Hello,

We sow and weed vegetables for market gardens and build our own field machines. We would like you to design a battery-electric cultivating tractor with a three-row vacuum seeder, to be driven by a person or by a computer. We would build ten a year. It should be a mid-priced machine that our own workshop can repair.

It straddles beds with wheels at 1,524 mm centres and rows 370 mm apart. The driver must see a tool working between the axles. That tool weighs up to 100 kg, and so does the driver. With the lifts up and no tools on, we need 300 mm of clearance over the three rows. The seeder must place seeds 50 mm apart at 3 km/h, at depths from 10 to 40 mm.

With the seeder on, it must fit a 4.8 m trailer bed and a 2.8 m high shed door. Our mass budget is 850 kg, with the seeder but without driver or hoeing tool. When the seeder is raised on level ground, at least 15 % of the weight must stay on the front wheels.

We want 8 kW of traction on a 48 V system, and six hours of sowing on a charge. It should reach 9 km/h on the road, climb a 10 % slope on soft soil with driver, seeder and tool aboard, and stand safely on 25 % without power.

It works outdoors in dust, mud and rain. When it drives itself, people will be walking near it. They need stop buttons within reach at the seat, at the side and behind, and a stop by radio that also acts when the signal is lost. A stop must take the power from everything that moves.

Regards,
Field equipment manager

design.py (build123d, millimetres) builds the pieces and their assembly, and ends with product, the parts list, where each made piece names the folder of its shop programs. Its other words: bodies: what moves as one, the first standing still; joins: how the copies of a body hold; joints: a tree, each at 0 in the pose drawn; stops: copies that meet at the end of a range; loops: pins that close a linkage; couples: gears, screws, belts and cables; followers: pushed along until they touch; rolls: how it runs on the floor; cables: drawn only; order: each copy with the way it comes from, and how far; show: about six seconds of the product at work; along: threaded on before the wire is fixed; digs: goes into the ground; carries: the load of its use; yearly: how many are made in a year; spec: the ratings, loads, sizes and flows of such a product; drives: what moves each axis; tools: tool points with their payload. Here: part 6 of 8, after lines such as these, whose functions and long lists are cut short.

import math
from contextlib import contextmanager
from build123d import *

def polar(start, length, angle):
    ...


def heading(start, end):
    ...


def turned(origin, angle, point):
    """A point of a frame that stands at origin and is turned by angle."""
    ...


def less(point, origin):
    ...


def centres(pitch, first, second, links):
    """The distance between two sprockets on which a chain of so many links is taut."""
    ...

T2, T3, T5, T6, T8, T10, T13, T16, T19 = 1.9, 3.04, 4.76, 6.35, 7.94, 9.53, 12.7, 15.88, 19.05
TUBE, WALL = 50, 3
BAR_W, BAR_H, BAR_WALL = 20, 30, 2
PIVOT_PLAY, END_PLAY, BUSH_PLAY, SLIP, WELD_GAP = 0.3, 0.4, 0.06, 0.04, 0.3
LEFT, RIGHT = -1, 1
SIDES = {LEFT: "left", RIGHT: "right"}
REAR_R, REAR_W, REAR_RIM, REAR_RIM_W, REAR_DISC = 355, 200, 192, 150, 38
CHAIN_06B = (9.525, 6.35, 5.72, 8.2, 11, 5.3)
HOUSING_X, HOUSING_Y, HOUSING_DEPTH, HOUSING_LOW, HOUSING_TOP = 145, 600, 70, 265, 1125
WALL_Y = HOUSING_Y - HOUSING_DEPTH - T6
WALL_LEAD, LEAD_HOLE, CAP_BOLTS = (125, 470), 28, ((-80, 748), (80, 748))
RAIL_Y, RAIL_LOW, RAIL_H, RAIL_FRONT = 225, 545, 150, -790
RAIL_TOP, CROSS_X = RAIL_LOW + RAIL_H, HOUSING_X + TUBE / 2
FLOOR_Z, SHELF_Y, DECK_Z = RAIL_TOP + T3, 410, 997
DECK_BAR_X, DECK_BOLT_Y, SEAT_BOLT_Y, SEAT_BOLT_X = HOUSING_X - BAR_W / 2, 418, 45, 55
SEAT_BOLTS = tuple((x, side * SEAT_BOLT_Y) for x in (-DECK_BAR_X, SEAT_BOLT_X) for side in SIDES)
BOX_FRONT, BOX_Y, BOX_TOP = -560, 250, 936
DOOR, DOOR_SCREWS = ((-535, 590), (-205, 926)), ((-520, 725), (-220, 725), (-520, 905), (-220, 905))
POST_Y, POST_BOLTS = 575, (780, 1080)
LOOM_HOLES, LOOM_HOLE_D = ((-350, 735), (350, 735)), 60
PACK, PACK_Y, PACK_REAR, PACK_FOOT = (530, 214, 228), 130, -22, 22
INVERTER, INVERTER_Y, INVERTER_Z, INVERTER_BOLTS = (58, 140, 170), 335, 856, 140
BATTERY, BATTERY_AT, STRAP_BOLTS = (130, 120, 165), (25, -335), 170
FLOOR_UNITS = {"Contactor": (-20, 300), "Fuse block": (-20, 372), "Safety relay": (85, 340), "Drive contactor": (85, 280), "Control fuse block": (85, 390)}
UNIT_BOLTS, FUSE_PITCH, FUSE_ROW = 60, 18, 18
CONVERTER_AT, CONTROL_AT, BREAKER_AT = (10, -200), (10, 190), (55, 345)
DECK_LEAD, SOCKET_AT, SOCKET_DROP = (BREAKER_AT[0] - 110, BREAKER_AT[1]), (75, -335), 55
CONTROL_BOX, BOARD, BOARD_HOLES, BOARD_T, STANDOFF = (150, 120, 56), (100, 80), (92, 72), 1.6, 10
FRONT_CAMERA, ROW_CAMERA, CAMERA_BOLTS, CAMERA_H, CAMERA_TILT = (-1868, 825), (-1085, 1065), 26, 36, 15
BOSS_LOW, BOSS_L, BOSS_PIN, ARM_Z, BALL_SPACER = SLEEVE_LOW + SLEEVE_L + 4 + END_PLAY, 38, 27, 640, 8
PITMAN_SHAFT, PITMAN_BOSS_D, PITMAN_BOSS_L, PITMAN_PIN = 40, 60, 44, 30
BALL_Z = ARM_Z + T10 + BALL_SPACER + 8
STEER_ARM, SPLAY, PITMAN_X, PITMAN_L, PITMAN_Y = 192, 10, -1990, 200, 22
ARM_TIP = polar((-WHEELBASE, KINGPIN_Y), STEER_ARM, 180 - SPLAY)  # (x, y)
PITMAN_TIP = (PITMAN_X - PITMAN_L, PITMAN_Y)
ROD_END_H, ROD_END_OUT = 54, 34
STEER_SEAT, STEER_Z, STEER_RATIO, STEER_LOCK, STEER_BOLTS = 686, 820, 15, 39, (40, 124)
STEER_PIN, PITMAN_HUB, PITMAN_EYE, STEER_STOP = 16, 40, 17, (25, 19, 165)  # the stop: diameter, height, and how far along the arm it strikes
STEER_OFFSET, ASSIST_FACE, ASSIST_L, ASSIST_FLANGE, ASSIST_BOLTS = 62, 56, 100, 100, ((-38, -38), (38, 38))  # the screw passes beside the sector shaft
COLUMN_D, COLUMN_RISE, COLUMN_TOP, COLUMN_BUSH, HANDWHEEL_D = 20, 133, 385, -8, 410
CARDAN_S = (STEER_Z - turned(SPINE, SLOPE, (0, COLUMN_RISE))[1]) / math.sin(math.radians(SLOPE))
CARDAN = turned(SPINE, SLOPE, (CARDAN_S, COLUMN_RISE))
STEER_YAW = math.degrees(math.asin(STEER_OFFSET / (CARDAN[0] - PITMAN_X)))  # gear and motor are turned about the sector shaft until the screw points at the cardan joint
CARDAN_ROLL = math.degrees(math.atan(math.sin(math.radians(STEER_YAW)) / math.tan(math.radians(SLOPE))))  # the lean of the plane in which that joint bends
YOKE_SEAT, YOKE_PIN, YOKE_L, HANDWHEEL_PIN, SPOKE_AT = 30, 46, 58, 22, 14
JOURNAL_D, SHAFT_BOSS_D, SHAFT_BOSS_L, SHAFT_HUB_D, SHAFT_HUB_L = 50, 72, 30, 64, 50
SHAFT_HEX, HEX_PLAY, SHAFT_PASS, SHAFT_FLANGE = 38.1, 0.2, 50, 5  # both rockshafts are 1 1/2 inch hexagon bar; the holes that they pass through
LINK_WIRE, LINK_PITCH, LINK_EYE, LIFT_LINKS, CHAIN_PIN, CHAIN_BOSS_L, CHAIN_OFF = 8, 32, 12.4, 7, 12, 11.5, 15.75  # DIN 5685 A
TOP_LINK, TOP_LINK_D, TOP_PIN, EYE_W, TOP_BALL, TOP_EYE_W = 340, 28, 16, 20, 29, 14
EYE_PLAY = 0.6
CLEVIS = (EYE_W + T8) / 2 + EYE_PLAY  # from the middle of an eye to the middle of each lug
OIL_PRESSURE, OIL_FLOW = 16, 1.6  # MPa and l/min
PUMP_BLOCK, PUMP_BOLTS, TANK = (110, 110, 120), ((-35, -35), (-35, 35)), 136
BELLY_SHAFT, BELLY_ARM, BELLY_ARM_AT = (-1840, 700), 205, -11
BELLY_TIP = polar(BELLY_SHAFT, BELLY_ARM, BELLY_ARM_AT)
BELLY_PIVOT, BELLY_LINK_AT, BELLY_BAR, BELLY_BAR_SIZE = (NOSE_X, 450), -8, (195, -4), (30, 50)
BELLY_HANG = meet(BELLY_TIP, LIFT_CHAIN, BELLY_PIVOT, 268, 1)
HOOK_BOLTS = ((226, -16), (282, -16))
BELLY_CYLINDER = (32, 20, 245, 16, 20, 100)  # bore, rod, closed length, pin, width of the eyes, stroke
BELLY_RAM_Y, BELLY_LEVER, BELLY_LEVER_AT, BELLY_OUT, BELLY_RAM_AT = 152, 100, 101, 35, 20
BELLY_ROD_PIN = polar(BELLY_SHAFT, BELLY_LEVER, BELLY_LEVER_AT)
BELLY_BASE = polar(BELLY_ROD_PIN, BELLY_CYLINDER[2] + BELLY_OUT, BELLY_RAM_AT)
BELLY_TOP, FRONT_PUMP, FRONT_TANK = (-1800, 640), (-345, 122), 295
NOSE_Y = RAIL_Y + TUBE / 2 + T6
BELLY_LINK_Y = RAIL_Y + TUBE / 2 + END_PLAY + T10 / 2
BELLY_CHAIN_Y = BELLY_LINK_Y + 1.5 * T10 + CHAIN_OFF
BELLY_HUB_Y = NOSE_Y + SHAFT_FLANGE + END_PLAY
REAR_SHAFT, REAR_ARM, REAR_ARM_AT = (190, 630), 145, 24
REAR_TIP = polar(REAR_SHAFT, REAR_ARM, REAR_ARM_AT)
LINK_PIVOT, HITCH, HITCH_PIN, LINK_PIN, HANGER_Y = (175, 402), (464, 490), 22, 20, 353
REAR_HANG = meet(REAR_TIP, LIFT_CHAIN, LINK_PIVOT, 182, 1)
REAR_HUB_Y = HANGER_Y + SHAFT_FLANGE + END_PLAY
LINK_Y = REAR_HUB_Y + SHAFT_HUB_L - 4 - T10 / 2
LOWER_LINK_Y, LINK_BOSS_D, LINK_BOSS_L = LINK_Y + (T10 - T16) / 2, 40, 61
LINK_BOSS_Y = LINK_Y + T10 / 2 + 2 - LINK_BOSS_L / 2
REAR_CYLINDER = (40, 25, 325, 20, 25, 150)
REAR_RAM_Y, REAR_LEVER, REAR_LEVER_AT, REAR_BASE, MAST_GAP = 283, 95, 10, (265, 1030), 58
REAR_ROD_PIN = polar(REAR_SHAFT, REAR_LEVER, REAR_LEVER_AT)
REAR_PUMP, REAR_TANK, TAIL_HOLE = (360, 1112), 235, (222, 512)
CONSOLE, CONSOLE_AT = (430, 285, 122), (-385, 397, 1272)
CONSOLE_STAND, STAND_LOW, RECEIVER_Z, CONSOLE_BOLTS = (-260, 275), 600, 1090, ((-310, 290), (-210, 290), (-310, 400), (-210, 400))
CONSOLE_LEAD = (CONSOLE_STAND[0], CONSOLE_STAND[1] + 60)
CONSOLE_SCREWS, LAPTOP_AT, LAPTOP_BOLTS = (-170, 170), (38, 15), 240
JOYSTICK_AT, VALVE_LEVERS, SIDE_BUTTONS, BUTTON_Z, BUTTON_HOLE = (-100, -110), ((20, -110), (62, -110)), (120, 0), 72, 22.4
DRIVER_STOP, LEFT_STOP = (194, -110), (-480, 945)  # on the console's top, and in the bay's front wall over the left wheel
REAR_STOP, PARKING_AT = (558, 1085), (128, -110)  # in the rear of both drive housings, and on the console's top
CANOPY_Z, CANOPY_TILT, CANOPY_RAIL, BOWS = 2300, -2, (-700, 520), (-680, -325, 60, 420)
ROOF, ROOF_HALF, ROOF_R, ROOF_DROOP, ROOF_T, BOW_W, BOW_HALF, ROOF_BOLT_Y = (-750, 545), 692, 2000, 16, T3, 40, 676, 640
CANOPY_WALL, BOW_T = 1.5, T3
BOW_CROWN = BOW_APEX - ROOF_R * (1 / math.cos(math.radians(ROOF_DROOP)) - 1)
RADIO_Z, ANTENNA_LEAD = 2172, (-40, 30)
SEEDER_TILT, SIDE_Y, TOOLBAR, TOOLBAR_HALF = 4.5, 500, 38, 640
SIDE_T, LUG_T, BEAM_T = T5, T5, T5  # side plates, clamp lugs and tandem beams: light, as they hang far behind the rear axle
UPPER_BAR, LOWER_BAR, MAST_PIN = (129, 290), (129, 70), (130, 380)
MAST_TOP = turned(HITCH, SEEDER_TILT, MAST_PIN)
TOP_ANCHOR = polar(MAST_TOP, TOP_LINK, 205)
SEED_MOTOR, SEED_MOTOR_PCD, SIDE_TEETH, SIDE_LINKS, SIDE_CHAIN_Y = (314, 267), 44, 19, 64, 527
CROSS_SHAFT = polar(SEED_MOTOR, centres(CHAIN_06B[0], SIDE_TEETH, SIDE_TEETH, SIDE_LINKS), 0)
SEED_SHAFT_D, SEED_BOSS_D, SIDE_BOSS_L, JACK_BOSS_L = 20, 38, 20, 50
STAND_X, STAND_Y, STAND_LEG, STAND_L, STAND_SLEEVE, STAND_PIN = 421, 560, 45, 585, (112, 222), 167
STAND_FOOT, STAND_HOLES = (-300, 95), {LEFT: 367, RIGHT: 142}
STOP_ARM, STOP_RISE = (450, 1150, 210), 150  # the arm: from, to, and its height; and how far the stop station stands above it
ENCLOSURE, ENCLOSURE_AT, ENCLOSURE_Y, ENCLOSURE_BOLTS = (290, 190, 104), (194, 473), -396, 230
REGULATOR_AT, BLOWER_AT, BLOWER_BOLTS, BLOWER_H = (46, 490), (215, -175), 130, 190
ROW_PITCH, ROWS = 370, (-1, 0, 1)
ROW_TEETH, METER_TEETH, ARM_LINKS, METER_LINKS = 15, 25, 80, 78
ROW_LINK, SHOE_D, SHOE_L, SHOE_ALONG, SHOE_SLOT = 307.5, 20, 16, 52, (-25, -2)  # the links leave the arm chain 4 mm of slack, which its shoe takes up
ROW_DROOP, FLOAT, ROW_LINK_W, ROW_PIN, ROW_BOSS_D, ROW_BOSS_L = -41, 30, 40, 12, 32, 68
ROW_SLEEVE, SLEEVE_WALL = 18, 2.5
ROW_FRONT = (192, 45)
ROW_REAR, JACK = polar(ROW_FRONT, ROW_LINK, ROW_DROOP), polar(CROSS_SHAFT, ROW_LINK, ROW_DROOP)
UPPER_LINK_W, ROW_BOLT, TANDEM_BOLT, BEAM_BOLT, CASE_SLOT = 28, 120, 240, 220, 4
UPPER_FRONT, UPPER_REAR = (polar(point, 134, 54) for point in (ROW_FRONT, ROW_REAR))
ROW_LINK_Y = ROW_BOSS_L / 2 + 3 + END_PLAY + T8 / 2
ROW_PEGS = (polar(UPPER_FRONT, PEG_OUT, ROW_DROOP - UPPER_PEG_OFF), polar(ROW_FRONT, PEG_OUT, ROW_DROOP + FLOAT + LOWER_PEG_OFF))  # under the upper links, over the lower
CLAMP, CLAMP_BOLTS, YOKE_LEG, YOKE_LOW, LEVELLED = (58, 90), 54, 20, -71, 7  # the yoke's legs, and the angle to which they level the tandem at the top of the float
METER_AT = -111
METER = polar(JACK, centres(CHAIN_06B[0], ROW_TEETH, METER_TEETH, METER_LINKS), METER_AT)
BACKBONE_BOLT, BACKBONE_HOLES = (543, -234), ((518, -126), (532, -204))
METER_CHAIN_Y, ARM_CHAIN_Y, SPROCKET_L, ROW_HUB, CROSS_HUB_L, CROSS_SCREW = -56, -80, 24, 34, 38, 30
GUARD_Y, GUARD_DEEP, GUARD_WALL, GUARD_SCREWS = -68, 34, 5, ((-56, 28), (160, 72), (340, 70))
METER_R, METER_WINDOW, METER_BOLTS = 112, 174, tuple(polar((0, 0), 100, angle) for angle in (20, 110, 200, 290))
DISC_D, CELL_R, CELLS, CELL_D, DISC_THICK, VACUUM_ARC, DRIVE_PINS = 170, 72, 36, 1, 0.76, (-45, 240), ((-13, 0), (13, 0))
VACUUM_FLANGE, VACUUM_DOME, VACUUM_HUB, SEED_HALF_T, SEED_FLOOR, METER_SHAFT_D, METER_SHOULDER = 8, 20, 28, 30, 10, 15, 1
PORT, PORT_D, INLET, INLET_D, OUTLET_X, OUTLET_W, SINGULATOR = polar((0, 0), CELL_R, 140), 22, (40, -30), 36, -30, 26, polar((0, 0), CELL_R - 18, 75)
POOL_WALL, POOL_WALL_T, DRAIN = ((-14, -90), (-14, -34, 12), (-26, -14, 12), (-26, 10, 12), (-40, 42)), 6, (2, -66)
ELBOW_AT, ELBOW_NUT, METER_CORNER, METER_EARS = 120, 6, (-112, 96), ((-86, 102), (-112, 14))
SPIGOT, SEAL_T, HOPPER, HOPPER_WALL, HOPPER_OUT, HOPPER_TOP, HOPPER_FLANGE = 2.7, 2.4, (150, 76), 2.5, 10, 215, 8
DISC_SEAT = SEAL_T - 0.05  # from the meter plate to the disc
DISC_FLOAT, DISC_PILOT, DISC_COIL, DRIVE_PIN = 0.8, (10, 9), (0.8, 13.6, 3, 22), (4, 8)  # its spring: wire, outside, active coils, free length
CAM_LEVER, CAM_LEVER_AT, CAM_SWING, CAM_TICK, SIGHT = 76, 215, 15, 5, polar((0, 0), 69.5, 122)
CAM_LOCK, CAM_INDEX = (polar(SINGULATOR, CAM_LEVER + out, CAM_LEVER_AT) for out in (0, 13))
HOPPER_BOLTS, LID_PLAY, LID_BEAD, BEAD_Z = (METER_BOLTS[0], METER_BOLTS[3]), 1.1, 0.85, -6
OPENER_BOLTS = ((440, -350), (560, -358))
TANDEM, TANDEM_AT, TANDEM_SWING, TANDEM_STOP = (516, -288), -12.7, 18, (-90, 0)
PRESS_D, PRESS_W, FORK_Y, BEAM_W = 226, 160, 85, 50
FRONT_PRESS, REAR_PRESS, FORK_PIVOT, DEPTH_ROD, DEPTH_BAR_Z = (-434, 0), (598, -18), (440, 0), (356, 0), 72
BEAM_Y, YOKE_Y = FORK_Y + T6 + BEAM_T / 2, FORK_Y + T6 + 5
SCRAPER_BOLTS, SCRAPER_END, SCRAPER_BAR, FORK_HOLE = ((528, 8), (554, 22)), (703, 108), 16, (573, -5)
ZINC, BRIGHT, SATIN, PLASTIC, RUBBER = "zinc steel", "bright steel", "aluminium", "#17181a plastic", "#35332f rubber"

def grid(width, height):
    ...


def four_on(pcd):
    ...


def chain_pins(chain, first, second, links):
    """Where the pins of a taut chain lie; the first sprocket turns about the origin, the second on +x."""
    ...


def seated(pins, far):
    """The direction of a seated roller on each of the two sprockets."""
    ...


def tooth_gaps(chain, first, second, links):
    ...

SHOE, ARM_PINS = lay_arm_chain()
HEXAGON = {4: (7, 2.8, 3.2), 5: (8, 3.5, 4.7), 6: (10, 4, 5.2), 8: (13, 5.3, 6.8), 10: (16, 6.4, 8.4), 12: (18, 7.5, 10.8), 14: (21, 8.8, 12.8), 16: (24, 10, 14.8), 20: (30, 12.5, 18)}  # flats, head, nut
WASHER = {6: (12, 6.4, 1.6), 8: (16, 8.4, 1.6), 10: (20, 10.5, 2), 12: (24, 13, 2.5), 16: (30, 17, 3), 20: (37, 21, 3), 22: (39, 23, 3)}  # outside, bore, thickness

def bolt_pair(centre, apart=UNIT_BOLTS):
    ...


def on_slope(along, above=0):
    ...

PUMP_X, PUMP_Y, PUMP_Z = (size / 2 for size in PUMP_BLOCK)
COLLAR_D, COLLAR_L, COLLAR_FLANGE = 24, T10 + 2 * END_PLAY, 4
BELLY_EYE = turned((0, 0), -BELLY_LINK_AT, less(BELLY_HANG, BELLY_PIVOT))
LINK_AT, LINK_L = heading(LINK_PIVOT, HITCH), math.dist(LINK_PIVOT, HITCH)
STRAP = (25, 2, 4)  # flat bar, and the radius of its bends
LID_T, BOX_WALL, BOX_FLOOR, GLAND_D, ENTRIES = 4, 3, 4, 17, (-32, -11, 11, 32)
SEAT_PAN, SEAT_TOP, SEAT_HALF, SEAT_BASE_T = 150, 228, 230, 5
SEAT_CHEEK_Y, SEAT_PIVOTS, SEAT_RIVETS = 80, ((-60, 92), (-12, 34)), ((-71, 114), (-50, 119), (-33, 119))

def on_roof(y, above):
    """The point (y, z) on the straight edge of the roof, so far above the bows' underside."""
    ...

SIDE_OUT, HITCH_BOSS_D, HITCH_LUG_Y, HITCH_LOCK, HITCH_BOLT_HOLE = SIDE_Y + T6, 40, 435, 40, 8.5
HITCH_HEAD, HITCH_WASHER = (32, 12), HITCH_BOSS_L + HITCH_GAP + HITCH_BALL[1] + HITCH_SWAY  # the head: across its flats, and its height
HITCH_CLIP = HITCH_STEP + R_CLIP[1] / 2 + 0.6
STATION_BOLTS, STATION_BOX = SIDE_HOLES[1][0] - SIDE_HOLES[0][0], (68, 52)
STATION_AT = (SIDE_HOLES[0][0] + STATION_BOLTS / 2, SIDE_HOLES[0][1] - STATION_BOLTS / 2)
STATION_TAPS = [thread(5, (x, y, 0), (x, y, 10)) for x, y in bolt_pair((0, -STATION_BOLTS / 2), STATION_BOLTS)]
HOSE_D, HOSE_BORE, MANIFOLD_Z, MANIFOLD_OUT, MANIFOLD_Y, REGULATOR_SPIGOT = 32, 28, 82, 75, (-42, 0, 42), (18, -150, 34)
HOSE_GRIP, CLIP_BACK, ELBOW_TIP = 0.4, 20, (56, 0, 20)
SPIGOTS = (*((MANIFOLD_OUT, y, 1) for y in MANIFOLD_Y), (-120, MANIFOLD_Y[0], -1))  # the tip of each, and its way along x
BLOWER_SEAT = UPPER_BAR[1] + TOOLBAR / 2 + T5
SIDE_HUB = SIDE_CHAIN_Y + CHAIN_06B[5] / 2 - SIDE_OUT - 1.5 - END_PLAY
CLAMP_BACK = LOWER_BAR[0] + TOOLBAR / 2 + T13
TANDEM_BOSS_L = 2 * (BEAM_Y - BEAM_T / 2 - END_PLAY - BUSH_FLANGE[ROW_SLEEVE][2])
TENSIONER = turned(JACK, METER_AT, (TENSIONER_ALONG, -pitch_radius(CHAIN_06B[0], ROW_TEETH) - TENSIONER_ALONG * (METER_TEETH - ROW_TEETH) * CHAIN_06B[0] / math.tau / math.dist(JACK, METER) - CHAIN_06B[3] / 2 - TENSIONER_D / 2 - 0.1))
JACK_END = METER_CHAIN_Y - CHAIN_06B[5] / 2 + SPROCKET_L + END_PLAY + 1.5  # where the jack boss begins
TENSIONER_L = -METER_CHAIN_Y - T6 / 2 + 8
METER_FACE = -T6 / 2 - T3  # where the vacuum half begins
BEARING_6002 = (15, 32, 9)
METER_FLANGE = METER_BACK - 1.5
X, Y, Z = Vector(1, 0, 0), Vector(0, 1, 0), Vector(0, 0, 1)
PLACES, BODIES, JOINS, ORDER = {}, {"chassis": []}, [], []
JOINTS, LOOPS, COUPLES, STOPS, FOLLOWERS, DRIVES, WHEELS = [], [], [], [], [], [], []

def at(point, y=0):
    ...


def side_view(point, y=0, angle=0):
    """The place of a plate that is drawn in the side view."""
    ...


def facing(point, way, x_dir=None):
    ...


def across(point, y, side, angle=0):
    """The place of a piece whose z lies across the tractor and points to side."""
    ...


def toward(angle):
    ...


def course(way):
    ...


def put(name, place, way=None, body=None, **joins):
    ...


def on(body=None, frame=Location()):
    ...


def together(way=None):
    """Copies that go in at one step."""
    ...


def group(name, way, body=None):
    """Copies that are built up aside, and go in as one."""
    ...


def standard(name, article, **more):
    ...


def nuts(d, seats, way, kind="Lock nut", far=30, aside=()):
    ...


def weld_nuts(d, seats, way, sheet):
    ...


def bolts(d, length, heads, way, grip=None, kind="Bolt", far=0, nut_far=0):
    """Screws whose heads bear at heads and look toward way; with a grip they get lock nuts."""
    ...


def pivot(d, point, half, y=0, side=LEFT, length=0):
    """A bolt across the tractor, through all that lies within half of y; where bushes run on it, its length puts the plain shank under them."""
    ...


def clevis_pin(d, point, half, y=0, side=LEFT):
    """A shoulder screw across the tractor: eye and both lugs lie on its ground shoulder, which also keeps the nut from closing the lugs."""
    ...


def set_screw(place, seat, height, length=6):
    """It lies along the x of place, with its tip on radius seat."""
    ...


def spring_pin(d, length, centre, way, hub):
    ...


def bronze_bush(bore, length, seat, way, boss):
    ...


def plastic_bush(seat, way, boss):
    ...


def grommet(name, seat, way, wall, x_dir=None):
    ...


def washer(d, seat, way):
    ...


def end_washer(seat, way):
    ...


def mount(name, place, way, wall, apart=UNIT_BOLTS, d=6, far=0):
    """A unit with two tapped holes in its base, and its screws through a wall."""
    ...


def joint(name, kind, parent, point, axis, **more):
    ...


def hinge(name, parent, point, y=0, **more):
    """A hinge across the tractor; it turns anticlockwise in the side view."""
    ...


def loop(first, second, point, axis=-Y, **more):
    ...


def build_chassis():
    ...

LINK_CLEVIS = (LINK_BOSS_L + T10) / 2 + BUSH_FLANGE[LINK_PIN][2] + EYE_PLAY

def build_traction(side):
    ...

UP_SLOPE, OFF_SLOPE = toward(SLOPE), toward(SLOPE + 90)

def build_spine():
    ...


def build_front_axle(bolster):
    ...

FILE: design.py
def build_steering():
    gear = Pos(PITMAN_X, 0, STEER_SEAT)
    seat, screw = gear * Rot(0, 0, STEER_YAW), X.rotate(Axis.Z, STEER_YAW)
    motor = seat * Pos(ASSIST_FACE, -STEER_OFFSET, STEER_Z - STEER_SEAT)
    spindle, pin = motor * Rot(CARDAN_ROLL, 0, 0), UP_SLOPE.cross(screw).normalized()
    with group("pitman arm", X * -150, "pitman arm"):
        boss = put("Pitman boss", Pos(PITMAN_X, 0, BOSS_LOW))
        arm = put("Pitman arm", Pos(PITMAN_X, 0, ARM_Z) * Rot(0, 0, 180), Z * -30, weld=boss)
    with together(Z * 100):
        put("Steering gear housing", seat)
        output = put("Steering gear output", gear, body="pitman arm")
        pinion = put("Steering gear input", spindle, body="steering")
    with on(frame=seat):
        bolts(8, 30, [(x, y, 10) for x, y in grid(*STEER_BOLTS)], Z, 10 + T6, nut_far=18)
    with on("pitman arm"):
        spring_pin(STEER_PIN, 60, (PITMAN_X, 0, BOSS_LOW + PITMAN_PIN), -X, [boss, output])
    with together([screw * 32, Z * 200]):
        case = put("Steering motor", motor)
        shaft = put("Steering motor shaft", spindle, body="steering")
    with on(frame=motor):
        bolts(8, 20, [(-10, y, z) for y, z in ASSIST_BOLTS], -X)

    centre, upward = at(CARDAN), facing(at(CARDAN), UP_SLOPE, pin)
    with together(screw * 40):
        lower = put("Cardan yoke", facing(centre, -screw, screw.cross(pin)), body="steering")
        put("Cardan cross", upward, body="cardan cross")
        upper = put("Cardan yoke", upward, body="steering wheel")
    with on("steering"):
        spring_pin(6, 36, centre - screw * YOKE_PIN, pin, [lower, shaft])
    with on("steering wheel", upward):
        top = COLUMN_TOP - CARDAN_S
        column = put("Steering column", Pos(0, 0, YOKE_SEAT), Z * 1000)
        spring_pin(6, 36, (0, 0, YOKE_PIN), Y, [upper, column])
        wheel = put("Steering wheel", Pos(0, 0, top), Z * 60)
        spring_pin(6, 40, (0, 0, top - HANDWHEEL_PIN), Y, [wheel, column])

    for side, hand in SIDES.items():
        inner, outer = (Vector(x, side * y, BALL_Z) for x, y in (PITMAN_TIP, ARM_TIP))
        along, rod_body = (outer - inner).normalized(), f"{hand} track rod"
        ends = ((inner, -along, "pitman arm"), (outer, along, f"{hand} kingpin"))
        for ball, _, body in ends:
            put("Ball spacer", Pos(ball.X, ball.Y, ARM_Z + T10), Z * 30, body=body)
        with group(rod_body, Z * 60, rod_body):
            put("Track rod", facing(inner + along * ROD_END_OUT, along))
            for ball, way, body in ends:
                with group(f"{hand} rod end at {body}", way * 40):
                    with together():
                        put("Rod end body", facing(ball, way, Z.cross(way)))
                        put("Rod end ball", facing(ball, way, Z.cross(way)), body=body)
                    nuts(12, [ball - way * (ROD_END_OUT - 6)], -way, "Thin nut", 40)
        for ball, _, body in ends:
            with on(body):
                put("Ball spacer", Pos(ball + Z * 8), Z * 30)
                bolts(12, 60, [ball + Z * (8 + BALL_SPACER)], Z, BALL_Z + 8 + BALL_SPACER - ARM_Z, "Pivot bolt")
        joint(rod_body, "ball", "pitman arm", inner, Z)
        loop(rod_body, f"{hand} kingpin", outer, Z, type="ball")

    lock = STEER_LOCK * STEER_RATIO
    # The track rods lie above the axle, so its rocking steers the wheels by 0.6 degrees a degree, which the kingpin's sensor shows the servo.
    joint("steering", "hinge", "chassis", motor.position, screw, range=[-lock, lock], after={"front axle": 0})
    STOPS.extend({"joint": "steering", "at": way * lock, "between": [arm, f"Steering stop-{number}"]} for number, way in ((1, 1), (2, -1)))
    joint("pitman arm", "hinge", "chassis", (PITMAN_X, 0, STEER_SEAT), Z)
    joint("cardan cross", "hinge", "steering", centre, pin)
    joint("steering wheel", "hinge", "chassis", centre, UP_SLOPE)
    loop("cardan cross", "steering wheel", centre + UP_SLOPE.cross(pin) * 15.5, UP_SLOPE.cross(pin))
    COUPLES.append({"follows": "pitman arm", "drive": "steering", "ratio": 1 / STEER_RATIO, "between": [output, pinion], "unit": True})
    DRIVES.append({"joint": "steering", "by": [case, shaft], "rated": 35, "peak": 55, "speed": 360})


# ---------------------------------------------------------------- lifts

FRONT_PACK_AT = facing(at(on_slope(*FRONT_PUMP), -RAIL_Y - TUBE / 2 - PUMP_Y), UP_SLOPE, OFF_SLOPE)
REAR_PACK_AT = Pos(at(REAR_PUMP, REAR_RAM_Y + MAST_GAP / 2 + T10 + PUMP_Y))


def weld_chain_boss(plate, point, y, side, name="Chain boss"):
    put(name, across(point, y + side * T10 / 2, side), Y * side * 20, weld=plate)


def build_rockshaft(lift, centre, hub_y, arm_at, arm_y, tip, chain_side, ram_y, lever_at, lever_gap, way):
    body, place = f"{lift.lower()} rockshaft", across(centre, ram_y, LEFT, lever_at)
    with on(body):
        with group(f"{lift.lower()} lever", way):
            hub = put("Rockshaft hub", place)
            for side in SIDES:
                put(f"{lift} lever", side_view(centre, ram_y + side * lever_gap, lever_at), Y * side * 30, weld=hub)
        put(f"{lift} rockshaft", side_view(centre, 0, lever_at + 90), Y * -900)
        for side, hand in SIDES.items():
            with group(f"{hand} {lift.lower()} arm", Y * side * 86):
                hub = put("Arm hub", across(centre, side * hub_y, side, lever_at))
                arm = put(f"{lift} arm", side_view(centre, side * arm_y, arm_at), Y * side * 30, weld=hub)
                weld_chain_boss(arm, tip, side * arm_y, side * chain_side)
            end_washer(at(centre, side * (hub_y + SHAFT_HUB_L)), Y * side)
        set_screw(place * Rot(0, 0, 90), SHAFT_HEX / 2, 0, 16)
    return hinge(body, "chassis", centre)


def build_cylinder(lift, cylinder, base, pin, y, base_half, lever_gap, way, reach):
    name, angle = lift.lower(), heading(base, pin)
    with together(way):
        barrel = put(f"{lift} barrel", side_view(base, y, angle) * Rot(180 * (lift == "Belly"), 0, 0), body=f"{name} barrel")
        ram = put(f"{lift} ram", side_view(pin, y, angle), body=f"{name} lift")
    clevis_pin(cylinder[3], base, base_half, y)
    with on(f"{name} rockshaft"):
        clevis_pin(cylinder[3], pin, lever_gap + T8 / 2, y)
    hinge(f"{name} barrel", "chassis", base, y)
    joint(f"{name} lift", "slide", f"{name} barrel", at(pin, y), toward(angle), range=reach)
    loop(f"{name} lift", f"{name} rockshaft", at(pin, y))
    bore = math.pi / 4 * cylinder[0] ** 2
    newtons = round(OIL_PRESSURE * (bore - math.pi / 4 * cylinder[1] ** 2), -2)  # on the rod's side, the weaker way
    # It has no brake: the power unit's load-holding valve locks the oil in
    DRIVES.append({"joint": f"{name} lift", "by": [barrel, ram], "rated": newtons, "peak": newtons, "speed": round(OIL_FLOW * 1e6 / 60 / bore), "brake": True})


def hang_chain(name, y, ends, *thin):
    """ends: the pin, the body and the side that the screw's head looks to, above and below; behind the thin bodies it gets a nut."""
    (top, above, _), (low, below, _) = ends
    put("Lift chain", side_view(top, y, heading(top, low)), toward(heading(top, low) + 90) * 80, body=name)
    for point, body, side in ends:
        with on(body):
            put("Shoulder screw", across(point, y - side * CHAIN_OFF, side), Y * side * 130)
            if body in thin:
                nuts(10, [at(point, y - side * (CHAIN_OFF + T10))], Y * -side, "Thin nut", 15)
    hinge(name, above, top, y)
    loop(name, below, at(low, y))


def fit_power_pack(end, place):
    with on(frame=place):
        with together(Y * 100):
            for part in ("pump block", "pump motor", "valve coils", "tank"):
                put(f"{end} {part}", Location())
        bolts(10, 25, [(x, -PUMP_Y - T10, z) for x, z in PUMP_BOLTS], -Y)


def fit_top_link(body, anchor, angle, way):
    with together(way), on(body, side_view(anchor, 0, angle)):
        link = put("Top link", Location())
        for x in (0, TOP_LINK):
            put("Top link ball", Pos(x, 0, 0))
    return link


def build_belly_lift():
    shaft = build_rockshaft("Belly", BELLY_SHAFT, BELLY_HUB_Y, BELLY_ARM_AT, BELLY_CHAIN_Y + CHAIN_OFF + T10 / 2, BELLY_TIP, -1, BELLY_RAM_Y, BELLY_LEVER_AT, CLEVIS, Z * 200)
    build_cylinder("Belly", BELLY_CYLINDER, BELLY_BASE, BELLY_ROD_PIN, BELLY_RAM_Y, CLEVIS + T8 / 2, CLEVIS, Z * 120, [-30, 60])
    with group("belly links", Z * -150, "belly links"), on(frame=side_view(BELLY_PIVOT, 0, BELLY_LINK_AT)):
        bar = put("Belly cross bar", side_view(BELLY_BAR))
        for side in SIDES:
            put("Belly link", Pos(0, side * BELLY_LINK_Y, 0), Y * side * 30, weld=bar)
            with group(f"{SIDES[side]} hook", Y * side * 30):
                hook = put("Tool hook", Pos(0, side * (BELLY_LINK_Y + T10), 0))
                weld_chain_boss(hook, BELLY_EYE, side * (BELLY_LINK_Y + T10), side, "Hook boss")
            bolts(10, 20, [at(bolt, side * (BELLY_LINK_Y + 1.5 * T10)) for bolt in HOOK_BOLTS], Y * side)
    hinge("belly links", "chassis", BELLY_PIVOT)
    for side, hand in SIDES.items():
        put("Pivot collar", across(BELLY_PIVOT, side * (RAIL_Y + TUBE / 2), side), Y * side * 30)
        pivot(16, BELLY_PIVOT, (TUBE + COLLAR_L + COLLAR_FLANGE) / 2, side * (RAIL_Y + (COLLAR_L + COLLAR_FLANGE) / 2), side)
        hang_chain(f"{hand} belly chain", side * BELLY_CHAIN_Y, ((BELLY_TIP, shaft, -side), (BELLY_HANG, "belly links", side)), shaft, "belly links")
    corner = turned(BELLY_PIVOT, BELLY_LINK_AT, turned(BELLY_BAR, 0, [size / 2 - 2 * BAR_WALL for size in BELLY_BAR_SIZE]))
    lying = heading(BELLY_TOP, corner) + math.degrees(math.asin((TOP_LINK_D / 2 + 2 * BAR_WALL) / math.dist(BELLY_TOP, corner)))
    link = fit_top_link("belly top link", BELLY_TOP, lying, X * 300)
    clevis_pin(TOP_PIN, BELLY_TOP, CLEVIS + T8 / 2)
    hinge("belly top link", "chassis", BELLY_TOP, range=[-10, 60])
    FOLLOWERS.append({"joint": "belly top link", "between": [link, bar], "toward": -1})
    fit_power_pack("Front", FRONT_PACK_AT)
    mount("Camera", facing(at(FRONT_CAMERA, NOSE_Y - T6), -Y, Z), Z * 80, T6, CAMERA_BOLTS, 5)


def build_rear_lift():
    gap = (REAR_CYLINDER[4] + T8) / 2 + EYE_PLAY
    shaft = build_rockshaft("Rear", REAR_SHAFT, REAR_HUB_Y, REAR_ARM_AT, LINK_Y, REAR_TIP, 1, REAR_RAM_Y, REAR_LEVER_AT, gap, X * 150)
    build_cylinder("Rear", REAR_CYLINDER, REAR_BASE, REAR_ROD_PIN, REAR_RAM_Y, MAST_GAP / 2 + T10, gap, X * 150, [-45, 78])
    fit_power_pack("Rear", REAR_PACK_AT)
    for side, hand in SIDES.items():
        link = f"{hand} lower link"
        with group(link, X * 100, link):
            plate = put("Lower link", side_view(LINK_PIVOT, side * LOWER_LINK_Y, LINK_AT))
            with together(toward(LINK_AT) * 40):
                put("Link end socket", side_view(HITCH, side * LOWER_LINK_Y, LINK_AT), weld=plate)
                put("Link end ball", side_view(HITCH, side * LOWER_LINK_Y), body="seeder")
            weld_chain_boss(plate, REAR_HANG, side * LINK_Y, side)
            boss = put("Lower link boss", across(LINK_PIVOT, side * LINK_BOSS_Y, side), Y * -side * LINK_BOSS_L, weld=plate)
            for end in SIDES:
                bronze_bush(LINK_PIN, 20, at(LINK_PIVOT, side * LINK_BOSS_Y + end * LINK_BOSS_L / 2), Y * end, boss)
        clevis_pin(LINK_PIN, LINK_PIVOT, LINK_CLEVIS + T10 / 2, side * LINK_BOSS_Y, -side)
        hinge(link, "chassis", LINK_PIVOT, side * LINK_BOSS_Y)
        hang_chain(f"{hand} rear chain", side * (LINK_Y + T10 / 2 + CHAIN_OFF), ((REAR_TIP, shaft, side), (REAR_HANG, link, side)), shaft)


# ---------------------------------------------------------------- electrics, seat, console and canopy


def fit_controller(box, size, place, way, wall, apart):
    with on(frame=place):
        with group(box.lower(), way):
            put(box, Location())
            put("Controller board", Pos(0, 0, BOX_FLOOR + STANDOFF), Z * size[2])
            bolts(3, 8, [(x, y, BOX_FLOOR + STANDOFF + BOARD_T) for x, y in grid(*BOARD_HOLES)], Z, kind="Cap screw")
            put(f"{box} lid", Pos(0, 0, size[2] - LID_T), Z * 20)
            bolts(4, 12, [(x, y, size[2]) for x, y in grid(size[0] - 24, size[1] - 24)], Z, kind="Cap screw")
        bolts(6, 12, [(x, y, -wall) for x, y in bolt_pair((0, 0), apart)], -Z)


def build_bay():
    for number, (side, (y, z)) in enumerate(zip(SIDES, LOOM_HOLES), 1):
        grommet("Loom grommet", (-HOUSING_X, y, z), X, "Bay wall-1")
        grommet("Motor lead grommet", (-WALL_LEAD[0], side * WALL_Y, REAR_R + WALL_LEAD[1]), Y * -side, f"Housing wall-{number}", Z)
        mount("Inverter", facing((-HOUSING_X, side * INVERTER_Y, INVERTER_Z), X, -Z), [X * 80, Z * 350], T3, INVERTER_BOLTS)
    put("Stop button", facing((-HOUSING_X - T3, *LEFT_STOP), -X, Y), X * -60)
    put("Panel nut", facing((-HOUSING_X, *LEFT_STOP), X, Y), [X * 40, Z * 100])
    for side in SIDES:
        y, z = side * REAR_STOP[0], REAR_STOP[1]
        put("Stop button", facing((HOUSING_X, y, z), X, Y), X * 60)
        put("Panel nut", facing((HOUSING_X - T6, y, z), -X, Y), [X * -40, Z * 100])
    for name, point in FLOOR_UNITS.items():
        mount(name, Pos(*point, FLOOR_Z), Z * 150, T3)
    put("Battery tray", Pos(*BATTERY_AT, FLOOR_Z), Z * 400)
    battery = put("Auxiliary battery", Pos(*BATTERY_AT, FLOOR_Z), Z * 400)
    put("Terminal fuses", Pos(*BATTERY_AT, FLOOR_Z + BATTERY[2]), Z * 30, clamp=battery)
    put("Battery strap", Pos(*BATTERY_AT, FLOOR_Z + T6), Z * 400)
    bolts(6, 20, [(x, y, FLOOR_Z + T6 + STRAP[1]) for x, y in bolt_pair(BATTERY_AT, STRAP_BOLTS)], Z, STRAP[1] + T6 + T3)

    top = DECK_Z + T3
    with group("deck", Z * 250):
        deck = put("Deck", Pos(0, 0, DECK_Z))
        grommet("Deck grommet", (*DECK_LEAD, top), Z, deck)
        mount("Converter", facing((*CONVERTER_AT, DECK_Z), -Z, X), Z * -60, T3)
        fit_controller("Control box", CONTROL_BOX, facing((*CONTROL_AT, DECK_Z), -Z, X), Z * 80, T3, UNIT_BOLTS)
        mount("Main switch", Pos(*BREAKER_AT, top), Z * 60, T3)
    for side in SIDES:
        heads = [Vector(end * DECK_BAR_X, side * DECK_BOLT_Y, top) for end in SIDES]
        bolts(8, 45, heads, Z)
        nuts(8, [head - Z * (T3 + BAR_H) for head in heads], -Z, far=14, aside=[Y * -side * 20, X * 420])
    with together([Z * -33, X * 200]):
        for part in ("socket", "plug"):
            put(f"Implement {part}", facing((*SOCKET_AT, DECK_Z), -Z, X))
    bolts(6, 12, [(x, y, top) for x, y in bolt_pair(SOCKET_AT)], Z)
    with together(Z * 100):
        seat = [put(f"Seat {part}", Pos(0, 0, top)) for part in ("frame", "cushion", "back")]
        for name, points in (("Seat pivot head", SEAT_PIVOTS), ("Seat rivet", SEAT_RIVETS)):
            for side in SIDES:
                for x, z in points:
                    put(name, across((x, top + z), side * SEAT_CHEEK_Y, side))
    bolts(8, 50, [(x, y, top + SEAT_BASE_T) for x, y in SEAT_BOLTS[:2]], Z, SEAT_BASE_T + T3 + BAR_H)
    bolts(8, 25, [(x, y, top + SEAT_BASE_T) for x, y in SEAT_BOLTS[2:]], Z, SEAT_BASE_T + T3 + T6, nut_far=70)

    for side in SIDES:
        put("Housing cap", Pos(0, side * WALL_Y, HOUSING_TOP) * Rot(0, 0, 90 + 90 * side), Z * 60)
        bolts(6, 8, [(x, side * (WALL_Y - T2), REAR_R + z) for x, z in CAP_BOLTS], Y * -side)
        put("Battery pack", Pos(PACK_REAR + PACK_FOOT, side * PACK_Y, FLOOR_Z), X * 900)
    bolts(10, 25, [(PACK_REAR + PACK_FOOT, side * PACK_Y, FLOOR_Z + 5) for side in SIDES], Z, 5 + T3)
    put("Battery door", side_view(DOOR[0], -BOX_Y), Y * -30)
    bolts(6, 12, [at(screw, -BOX_Y - T2) for screw in DOOR_SCREWS], -Y)
    return seat[1]


def fit_control(name, point, way):
    put(name, facing(point, way), way * 60)
    put("Panel nut", facing(Vector(point) - way * T2, -way), way * -45)


def build_console():
    length, width, height = CONSOLE
    mount("Receiver", facing((CONSOLE_STAND[0] - TUBE / 2, CONSOLE_STAND[1], RECEIVER_Z), -X, Z), X * -60, WALL, far=70)
    with on(frame=Pos(CONSOLE_AT)):
        with group("console tray", Z * 60):
            tray = put("Console tray", Location())
            for end in SIDES:
                put("Console end", Pos(end * (length - T2) / 2, 0, 0), X * end * 30, weld=tray)
                weld_nuts(5, [(x, end * (width / 2 - T2 - T3 - 0.1), 20) for x in CONSOLE_SCREWS], Y * -end, tray)
        bolts(8, 20, [(*less(bolt, CONSOLE_AT), T3) for bolt in CONSOLE_BOLTS], Z, T3 + T6)
        grommet("Console grommet", (*less(CONSOLE_LEAD, CONSOLE_AT), T3), Z, "Console foot-1")
        with group("console cover", Z * 150):
            put("Console cover", Location())
            for name, point in (("Joystick", JOYSTICK_AT), ("Stop button", DRIVER_STOP), ("Parking switch", PARKING_AT), *(("Lift switch", lever) for lever in VALVE_LEVERS)):
                fit_control(name, (*point, height), Z)
            for name, x in zip(("Stop button", "Key switch"), SIDE_BUTTONS):
                fit_control(name, (x, width / 2, BUTTON_Z), Y)
            with together(Z * 40):
                for name in ("Laptop case", "Laptop"):
                    put(name, Pos(*LAPTOP_AT, height))
            bolts(6, 12, [(x, y, height - T2) for x, y in bolt_pair(LAPTOP_AT, LAPTOP_BOLTS)], -Z)
        for side in SIDES:
            bolts(5, 12, [(x, side * width / 2, 20) for x in CONSOLE_SCREWS], Y * side)


def build_canopy():
    with group("canopy", Z * 1000):
        with on(frame=side_view((-CROSS_X, CANOPY_Z), 0, CANOPY_TILT)):
            cross = put("Canopy cross tube", Location())
            rails = [put("Canopy rail", Pos(0, side * POST_Y, 0), Y * side * 60, weld=cross) for side in SIDES]
            king = put("King post", Pos(0, 0, TUBE / 2), Z * 100, weld=cross)
            purlin = put("Purlin", Pos(0, 0, BOW_CROWN - BAR_H / 2 - 0.01), Z * 50, weld=king)
            with together(Z * 200):
                for x in BOWS:
                    put("Bow", Pos(x, 0, 0), weld=[purlin, *rails])
            put("Roof", Location(), Z * 200)
            for side in SIDES:
                normal = Vector(0, *polar((0, 0), 1, 90 - side * ROOF_DROOP))
                seats = [Vector(x, *on_roof(side * ROOF_BOLT_Y, BOW_T + ROOF_T)) for x in BOWS]
                with together(normal * 20):
                    for seat in seats:
                        put("Roof washer", facing(seat, normal))
                bolts(8, 20, [seat + normal * 2 for seat in seats], normal, BOW_T + ROOF_T + 2)
            put("Antenna", Pos(BOWS[2], 0, BOW_CROWN + BOW_T + ROOF_T), Z * 40)
            bolts(8, 50, [(BOWS[2], 0, BOW_CROWN - BAR_H - 0.01)], -Z)
        for (side, hand), rail in zip(SIDES.items(), rails):
            post = put(f"{hand.title()} post", Pos(-CROSS_X, side * POST_Y, RAIL_TOP), Z * -100, weld=rail)
            with together(X * -60):
                for z in POST_BOLTS:
                    put("Post sleeve", facing((-HOUSING_X, side * POST_Y, z), -X), weld=post)
        mount("Radio", facing((-HOUSING_X, POST_Y, RADIO_Z), X, Z), X * 60, WALL, far=70)
    bolts(10, 60, [(-HOUSING_X - TUBE, side * POST_Y, z) for side in SIDES for z in POST_BOLTS], -X)


# ---------------------------------------------------------------- seeder


def fit_chain(chain, teeth, links, name, start, angle, y, sprockets, far=0, pins=()):
    """Two sprockets, each (name, body, the side of its hub, the radius at its set screw's tip, length, way in), and the chain on them; one without a length gets its set screw later."""
    far = far or centres(chain[0], *teeth, links)
    ends, copies = (start, polar(start, far, angle)), []
    for (sprocket, body, side, seat, length, way), end, gap in zip(sprockets, ends, seated(pins or chain_pins(chain, *teeth, links), far)):
        place = across(end, y, side, angle + gap)
        if not length:
            copies.append(put(sprocket, place, way, body))
            continue
        with group(f"{sprocket.lower()} {len(PLACES.get(sprocket, [])) + 1}", way, body):
            copies.append(put(sprocket, place))
            set_screw(place, seat, length / 2)
    belt = put(name, across(start, y, LEFT, angle), "wound")
    COUPLES.append({"follows": sprockets[1][1], "drive": sprockets[0][1], "between": copies[::-1], "belt": belt})


def fit_collar(point, y, body):
    with group(f"{body} collar", Y * 30, body):
        put("Shaft collar", across(point, y, RIGHT))
        set_screw(across(point, y, RIGHT), SEED_SHAFT_D / 2, 7)


def fit_pivot_boss(kind, point, length, plates, body):
    boss = put(f"{kind} boss", across(point, 0, LEFT), Y * length, weld=plates)
    for side in SIDES:
        bronze_bush(ROW_SLEEVE, 18, at(point, side * length / 2), Y * side, boss)
    put(f"{kind} sleeve", across(point, 0, LEFT), Y * (length + 20), body)


def fit_hose(spigot, tip, out, x_dir):
    place = facing(Vector(tip) - out * CLIP_BACK, out, x_dir)
    cuff = put("Hose cuff", place, out * 40, press=spigot)
    put("Hose clip", place, out * 40, clamp=cuff)
    return cuff


def build_meter(row, disc):
    left, face = across(METER, METER_FACE, LEFT), -T6 / 2 + DISC_SEAT
    with group(f"{row} meter", Y * -40):
        with on(frame=left):
            half = put("Vacuum half", Location())
            for z, way in ((METER_SHOULDER, -Z), (VACUUM_HUB - BEARING_6002[2], Z)):
                with together(way * 20):
                    put(standard("Meter bearing outer ring", "BEARING 6002"), Pos(0, 0, z), press=half)
                    ring = put(standard("Meter bearing inner ring", "BEARING 6002"), Pos(0, 0, z), body=disc)
                JOINS.append([ring, f"Meter shaft-{len(PLACES['Vacuum half'])}", "press"])
            elbow = Pos(*PORT, VACUUM_DOME + ELBOW_NUT) * Rot(0, 0, ELBOW_AT)
            with group(f"{row} elbow", Z * 30):
                spigot = put("Hose elbow", elbow)
                put("Elbow nut", Pos(*PORT, VACUUM_DOME), Z * -20)
            with on(frame=elbow):
                fit_hose(spigot, ELBOW_TIP, X, Y)
            plate = put("Meter plate", Pos(0, 0, -T3), Z * -20)
            put("Meter seal", Pos(0, 0, -T3 - SEAL_T), Z * -20, glue=plate)
        with on(disc, across(METER, face, LEFT)):
            with group(f"{row} meter shaft", Z * -80):
                shaft = put("Meter shaft", Location())
                with together(Z * -20):
                    for x, y in DRIVE_PINS:
                        put(standard("Drive pin", "ISO2338 4x8"), Pos(x, y, METER_FLANGE - DRIVE_PIN[1]), press=shaft)
            put("Seed disc", Pos(0, 0, -DISC_THICK), Z * -20)
            put("Seed disc spring", Pos(0, 0, -DISC_PILOT[1]), Z * -20)
            put("Thumb screw", facing((0, 0, -DISC_PILOT[1]), -Z), Z * -20)
    with on(frame=across(METER, T6 / 2, LEFT)):
        with together(Z * 80):
            for x, y in METER_BOLTS:
                put("Meter screw", Pos(x, y, T6 + T3 + VACUUM_FLANGE))
        with group(f"{row} seed half", Z * -60):
            put("Seed half", Location())
            with on(frame=Pos(*SINGULATOR, -SEED_HALF_T) * Rot(0, 0, CAM_LEVER_AT)):
                put("Singulator", Pos(0, 0, SEED_FLOOR), Z * 40)
                put("Singulator lever", Pos(0, 0, -T2), Z * -20)
                washer(6, (0, 0, -T2), -Z)
                put(standard("Lever screw", "TAPPING 4.8x13", finish=ZINC), facing((0, 0, -T2 - WASHER[6][2]), -Z), Z * -25)
            put("Thumb screw", facing((*CAM_LOCK, -SEED_HALF_T - T2), -Z), Z * -20)
            for name, point in (("Drain plug", DRAIN), ("Sight glass", SIGHT)):
                put(name, facing((*point, -SEED_HALF_T), -Z), Z * -20)
    with on(frame=side_view(turned(METER, 0, INLET), T6 / 2 + SEED_HALF_T)):
        hopper = put("Hopper", Location(), Y * 100)
        put("Hopper lid", Pos(0, HOPPER_OUT + HOPPER[1] / 2, HOPPER_TOP), Z * 40, snap=hopper)
    # Four knurled nuts free hopper and seed half, and a thumb screw the disc; the vacuum half stays on with its shaft and chain
    with on(frame=across(METER, T6 / 2 + SEED_HALF_T, LEFT)):
        nuts(8, [(*bolt, -HOPPER_FLANGE * (bolt in HOPPER_BOLTS)) for bolt in METER_BOLTS], -Z, "Knurled nut")


def fit_press_wheel(name, tandem, centre, way):
    with together(way):
        for part in ("band", "body"):
            put(f"Press wheel {part}", across(centre, 0, LEFT), body=name)
        put("Press wheel sleeve", across(centre, 0, LEFT))
    hinge(name, tandem, centre)

def build_tandem(row, backbone):
    tandem, half = f"{row} tandem", BEAM_Y + BEAM_T / 2
    hinge(tandem, row, TANDEM, range=[0, TANDEM_SWING], holds_by="load")
    with on(tandem, side_view(TANDEM, 0, TANDEM_AT)):
        stop = put("Tandem sleeve", across(TANDEM_STOP, 0, LEFT), Y * -200)
        for side in SIDES:
            put("Tandem beam", Pos(0, side * BEAM_Y, 0), Y * side * 30)
        pivot(ROW_PIN, (0, 0), half, length=TANDEM_BOLT)
        pivot(ROW_PIN, TANDEM_STOP, half, length=BEAM_BOLT)
        STOPS.extend({"joint": tandem, "at": end, "between": [stop, backbone]} for end in (0, TANDEM_SWING))
        fit_press_wheel(f"{row} front press wheel", tandem, FRONT_PRESS, X * -200)
        with together(Z * -150):
            for side in SIDES:
                put("Wheel spacer", across(FRONT_PRESS, side * FORK_Y, side))
        pivot(ROW_PIN, FRONT_PRESS, half, length=BEAM_BOLT)
        with group(f"{row} fork", X * 200):
            bridge = put("Fork bridge", Pos(DEPTH_ROD[0], 0, DEPTH_BAR_Z))
            for side in SIDES:
                put("Wheel fork", Pos(0, side * (FORK_Y + T6 / 2), 0), Y * side * 30, weld=bridge)
            with group(f"{row} depth screw", Z * -60):
                put("Depth screw", side_view(DEPTH_ROD))
                nuts(12, [(DEPTH_ROD[0], 0, DEPTH_BAR_Z - HEXAGON[12][2])], Z, "Nut", 60)
            nuts(12, [(DEPTH_ROD[0], 0, DEPTH_BAR_Z + T6)], Z, far=40)
            fit_press_wheel(f"{row} rear press wheel", tandem, REAR_PRESS, X * 200)
            pivot(ROW_PIN, REAR_PRESS, FORK_Y + T6)
            for side in SIDES:
                put("Scraper arm", Pos(0, side * (FORK_Y + T6 + T5 / 2), 0), Y * side * 30)
                bolts(6, 12, [at(bolt, side * (FORK_Y + T6 + T5)) for bolt in SCRAPER_BOLTS], Y * side)
            with group(f"{row} scraper", X * 60):
                bar = put("Scraper bar", across(SCRAPER_END, 0, LEFT))
                put("Scraper blade", side_view(SCRAPER_END), X * 30, weld=bar)
            for side in SIDES:
                bolts(8, 20, [at(SCRAPER_END, side * (FORK_Y + T6 + T5))], Y * side)
        pivot(ROW_PIN, FORK_PIVOT, half, length=BEAM_BOLT)
        pivot(ROW_PIN, DEPTH_ROD, half, length=BEAM_BOLT)
    return tandem


def build_row(number):
    row = f"row {number}"
    link, upper, case, jack, disc = f"{row} float", f"{row} upper link", f"{row} chain case", f"{row} jack shaft", f"{row} seed disc"
    with group(row, X * 900, row):
        backbone = put("Backbone", Location())
        for point, body in ((ROW_REAR, link), (UPPER_REAR, upper)):
            fit_pivot_boss("Link", point, ROW_BOSS_L, backbone, body)
        fit_pivot_boss("Tandem", TANDEM, TANDEM_BOSS_L, backbone, f"{row} tandem")
        boss = put("Jack boss", across(JACK, JACK_END, RIGHT), Y * 60, weld=backbone)
        plastic_bush(at(JACK, JACK_END), -Y, boss)
        plastic_bush(at(JACK, JACK_END + JACK_BOSS_L), Y, boss)
        with group(f"{row} opener", Z * -120):
            keel = put("Opener keel", Location())
            for side in SIDES:
                put("Opener cheek", Pos(0, side * (T6 + T3) / 2, 0), Y * side * 20, weld=keel)
        bolts(10, 25, [at(bolt, -T6 / 2 - T3) for bolt in OPENER_BOLTS], -Y, T6 + 2 * T3)
        bolts(8, 20, [at(BACKBONE_BOLT, -T6 / 2)], -Y, T6)

        with group(f"{row} link", toward(ROW_DROOP) * -120, link), on(frame=side_view(ROW_FRONT, 0, ROW_DROOP)):
            web = put("Link web", Pos(ROW_LINK / 2, 0, 0))
            plates = [put("Row link", Pos(0, side * ROW_LINK_Y, 0), Y * side * 20, weld=web) for side in SIDES]
        with group(f"{row} clamp", toward(ROW_DROOP) * -120, "seeder"):
            back = put("Clamp back", Pos(CLAMP_BACK - T13, 0, LOWER_BAR[1]))
            lugs = [put("Clamp lug", side_view(ROW_FRONT, side * (CLAMP[0] / 2 - 4 - LUG_T / 2)), X * 80, weld=back) for side in SIDES]
            for point, body in ((ROW_FRONT, link), (UPPER_FRONT, upper)):
                fit_pivot_boss("Link", point, ROW_BOSS_L, lugs, body)
            pegs = [put("Float stop", across(peg, 0, LEFT), Y * 100, weld=lugs) for peg in ROW_PEGS]
        with on(link):
            for point in (ROW_FRONT, ROW_REAR):
                pivot(ROW_PIN, point, ROW_LINK_Y + T8 / 2, length=ROW_BOLT)
        with on(upper):
            uppers = [put("Upper link", side_view(UPPER_FRONT, side * ROW_LINK_Y, ROW_DROOP), Y * side * 30) for side in SIDES]
            for point in (UPPER_FRONT, UPPER_REAR):
                pivot(ROW_PIN, point, ROW_LINK_Y + T8 / 2, length=ROW_BOLT)

        put("Jack shaft", side_view(JACK), Y * -140, body=jack)
        fit_collar(JACK, JACK_END + JACK_BOSS_L + 1.5 + END_PLAY, jack)
        build_meter(row, disc)
        fit_chain(CHAIN_06B, (ROW_TEETH, METER_TEETH), METER_LINKS, "Meter chain", JACK, METER_AT, METER_CHAIN_Y,
                  (("Row sprocket", jack, RIGHT, SEED_SHAFT_D / 2, SPROCKET_L, Y * -80), ("Meter sprocket", disc, RIGHT, METER_SHAFT_D / 2, SPROCKET_L, Y * -50)))
        put("Chain tensioner", across(TENSIONER, -T6 / 2, LEFT), Y * -80)
        bolts(8, 80, [at(TENSIONER, -T6 / 2 - TENSIONER_L)], -Y, TENSIONER_L + T6)
        with on(case):
            place = across(CROSS_SHAFT, GUARD_Y, LEFT, ROW_DROOP)
            put("Row chain case", place, Y * -50)
            fit_chain(CHAIN_06B, (ROW_TEETH, ROW_TEETH), ARM_LINKS, "Arm chain", CROSS_SHAFT, ROW_DROOP, ARM_CHAIN_Y,
                      (("Cross sprocket", "cross shaft", LEFT, SEED_SHAFT_D / 2, 0, Y * -50), ("Row sprocket", jack, LEFT, SEED_SHAFT_D / 2, SPROCKET_L, Y * -50)), ROW_LINK, ARM_PINS)
            with on(frame=place):
                # The shoe slides in the case's slot; here it is bolted where the chain is taut
                put("Chain shoe", Pos(*SHOE, GUARD_WALL), Z * 40)
                washer(8, (*SHOE, 0), -Z)
                bolts(8, 20, [(*SHOE, -WASHER[8][2])], -Z)
                put("Row chain cover", Pos(0, 0, GUARD_DEEP), Z * 20)
                bolts(5, 12, [(x, y, GUARD_DEEP + T2) for x, y in GUARD_SCREWS], Z, kind="Cap screw")

        hinge(link, "seeder", ROW_FRONT, range=[0, FLOAT], holds_by="load", after={f"{row} tandem": LEVELLED})
        hinge(row, link, ROW_REAR)
        hinge(upper, "seeder", UPPER_FRONT)
        loop(upper, row, at(UPPER_REAR))
        hinge(case, "seeder", CROSS_SHAFT, ARM_CHAIN_Y)
        loop(case, jack, at(JACK, ARM_CHAIN_Y), type="slot", along=course(toward(ROW_DROOP)))
        hinge(jack, row, JACK)
        hinge(disc, row, METER)
        STOPS.extend({"joint": link, "at": end, "between": [plate, peg]} for end, plate, peg in zip((0, FLOAT), (uppers[0], plates[0]), pegs))
        build_tandem(row, backbone)
    front = LOWER_BAR[0] - TOOLBAR / 2 - T10
    put("Clamp front", Pos(front, 0, LOWER_BAR[1]), X * -40)
    bolts(12, 60, [(front, 0, z) for z, _ in bolt_pair((LOWER_BAR[1], 0), CLAMP_BOLTS)], -X)


def build_seeder_frame():
    bars = [put("Toolbar", side_view(UPPER_BAR))]
    masts = [put("Seeder mast", side_view(UPPER_BAR, side * CLEVIS), Y * side * 700, weld=bars[0]) for side in SIDES]
    put("Toolbar rib", Pos(UPPER_BAR[0] + TOOLBAR / 2, 0, UPPER_BAR[1]), X * 60, weld=[bars[0], *masts])
    put("Toolbar rib", side_view((UPPER_BAR[0], UPPER_BAR[1] - TOOLBAR / 2), 0, -90), Z * -60, weld=[bars[0], *masts])
    put("Enclosure plate", Pos(0, ENCLOSURE_Y + T5 / 2, 0), Y * -300, weld=bars[0])
    put("Blower platform", Pos(*BLOWER_AT, BLOWER_SEAT - T5), Z * 40, weld=bars[0])
    plates = [put("Side plate", Pos(0, side * (SIDE_OUT - SIDE_T / 2), 0), Y * side * 200, weld=bars[0]) for side in SIDES]
    bars.append(put("Toolbar", side_view(LOWER_BAR), Y * 1300, weld=plates))
    for side, plate in zip(SIDES, plates):
        out = Y * side
        lug = put("Hitch lug", Pos(0, side * HITCH_LUG_Y, 0), X * -100, weld=bars[1])
        put("Hitch boss", across((0, 0), side * SIDE_OUT, -side), out * 120, weld=[plate, lug])
        boss = put("Side boss", across(CROSS_SHAFT, side * SIDE_OUT, -side), out * 40, weld=plate)
        plastic_bush(at(CROSS_SHAFT, side * SIDE_OUT), out, boss)
        spacer = put("Stand spacer", side_view((STAND_X, STAND_PIN), side * (SIDE_OUT + STAND_Y - TUBE / 2) / 2), out * 40, weld=plate)
        put("Stand sleeve", side_view((STAND_X, STAND_PIN), side * STAND_Y), out * 60, weld=spacer)
        start, end, level = STOP_ARM
        arm = put("Stop arm", Pos(start, side * (SIDE_OUT + BAR_W / 2), level), out * 60, weld=plate)
        put("Stop plate", Pos(end, side * (SIDE_OUT + BAR_W), level + STOP_RISE), X * 60, weld=arm)  # far enough out for the rows to pass


def build_seeder():
    carried = side_view(HITCH, 0, SEEDER_TILT)
    with group("seeder", X * 400, "seeder"), on(frame=carried):
        build_seeder_frame()
        hinge("seeder", "left lower link", (0, 0), -LOWER_LINK_Y)
        loop("seeder", "right lower link", (0, LOWER_LINK_Y, 0))
        for number, row in enumerate(ROWS, 1):
            with on(frame=Pos(0, row * ROW_PITCH, 0)):
                build_row(number)
        put("Cross shaft", side_view(CROSS_SHAFT), Y * -1100, body="cross shaft")
        fit_collar(CROSS_SHAFT, SIDE_OUT + 1.5 + END_PLAY, "cross shaft")
        with on("cross shaft"):
            for place in PLACES["Cross sprocket"]:
                set_screw(carried.inverse() * place, SEED_SHAFT_D / 2, CROSS_SCREW)
        flat = tooth_gaps(CHAIN_06B, SIDE_TEETH, SIDE_TEETH, SIDE_LINKS)[0]
        # The motor slides in the side plate's slots to tension its chain; here it is screwed where the chain is taut
        face = T6 + SIDE_T - SIDE_OUT
        put("Seed motor plate", across(SEED_MOTOR, face, LEFT), Y * 30)
        with together(Y * 50):
            motor = put("Seed motor", across(SEED_MOTOR, face, LEFT))
            shaft = put("Seed motor shaft", across(SEED_MOTOR, face, LEFT, flat), body="seed drive")
        bolts(5, 20, [at(turned(SEED_MOTOR, 0, screw), -SIDE_OUT) for screw in four_on(SEED_MOTOR_PCD)], -Y, kind="Cap screw")
        fit_chain(CHAIN_06B, (SIDE_TEETH, SIDE_TEETH), SIDE_LINKS, "Side chain", SEED_MOTOR, 0, -SIDE_CHAIN_Y,
                  (("Motor sprocket", "seed drive", RIGHT, 5, SIDE_HUB, Y * -40), ("Shaft sprocket", "cross shaft", RIGHT, SEED_SHAFT_D / 2, SIDE_HUB, Y * -40)))
        hinge("seed drive", "seeder", SEED_MOTOR, -SIDE_Y)
        hinge("cross shaft", "seeder", CROSS_SHAFT)
        DRIVES.append({"joint": "seed drive", "by": [motor, shaft], "rated": 8, "peak": 20, "speed": 360})

        for side, hand in SIDES.items():
            y, foot = side * STAND_Y, STAND_PIN - STAND_HOLES[side]
            with group(f"{hand} stand", Z * -600):
                leg = put("Stand leg", Pos(STAND_X, y, foot))
                put("Stand foot", Pos(STAND_X, y, foot - STAND_LEG / 2), Z * -40, weld=leg)
            bolts(12, 70, [(STAND_X + TUBE / 2, y, STAND_PIN)], X, TUBE, "Pivot bolt")
        fit_controller("Seeder enclosure", ENCLOSURE, across(ENCLOSURE_AT, ENCLOSURE_Y, LEFT, 90), X * 150, T5, ENCLOSURE_BOLTS)
        tails = [facing((STOP_ARM[1] + T5, side * (SIDE_OUT + BAR_W), STOP_ARM[2] + STOP_RISE), X, Y) for side in SIDES]
        for place in (across(STATION_AT, SIDE_OUT, RIGHT), *tails):
            with on(frame=place):
                with together(Z * 40):
                    put("Stop station", Location())
                    put("Stop station button", Pos(0, 0, STATION_BOX[1]))
                bolts(5, 12, [(*one["from"][:2], -T5) for one in STATION_TAPS], -Z, kind="Cap screw")
        with on(frame=across(REGULATOR_AT, ENCLOSURE_Y, LEFT)):
            with together(Z * 100):
                regulator = put("Regulator", Location())
                put("Regulator filter", facing((10, 48, 36), Y, Z))
            bolts(6, 12, [(x, y, -T5) for x, y in bolt_pair((0, 0))], -Z)
            fit_hose(regulator, REGULATOR_SPIGOT, -Y, -X)
        mount("Blower", Pos(*BLOWER_AT, BLOWER_SEAT) * Rot(0, 0, 90), Z * 60, T5, BLOWER_BOLTS, 8)
        manifold = put("Manifold", Pos(*BLOWER_AT, BLOWER_SEAT + BLOWER_H), Z * 40)
        bolts(5, 12, [(BLOWER_AT[0], y, BLOWER_SEAT + BLOWER_H + 6) for y, _ in bolt_pair((BLOWER_AT[1], 0), 76)], Z)
        with on(frame=Pos(*BLOWER_AT, BLOWER_SEAT + BLOWER_H + MANIFOLD_Z)):
            cuffs = [fit_hose(manifold, (tip, y, 0), X * way, Z) for tip, y, way in SPIGOTS]
            put("Hose strap", Pos(MANIFOLD_OUT, 0, 0), "wound", tie=[cuffs[0], cuffs[2]])
    with on("seeder", carried):
        for side in SIDES:
            pin = put("Hitch pin", across((0, 0), side * SIDE_OUT, side), Y * side * 160)
            bolts(8, 40, [(-HITCH_BOSS_D / 2, side * (SIDE_OUT - HITCH_LOCK), 0)], -X)
            washer(HITCH_PIN, (0, side * (SIDE_OUT - HITCH_WASHER), 0), Y * -side)
            put("R-clip", facing((0, side * (SIDE_OUT - HITCH_CLIP), 0), Y * side, -Z), Z * 60, clamp=pin)
    fit_top_link("top link", TOP_ANCHOR, heading(TOP_ANCHOR, MAST_TOP), Z * 500)
    clevis_pin(TOP_PIN, TOP_ANCHOR, CLEVIS + T8 / 2)
    with on("seeder"):
        clevis_pin(TOP_PIN, MAST_TOP, CLEVIS + T8 / 2)
    hinge("top link", "chassis", TOP_ANCHOR)
    loop("top link", "seeder", at(MAST_TOP))


build_chassis()
for side in SIDES:
    build_traction(side)
build_front_axle(build_spine())
build_belly_lift()
build_steering()
build_rear_lift()
CUSHION = build_bay()
build_console()
build_canopy()
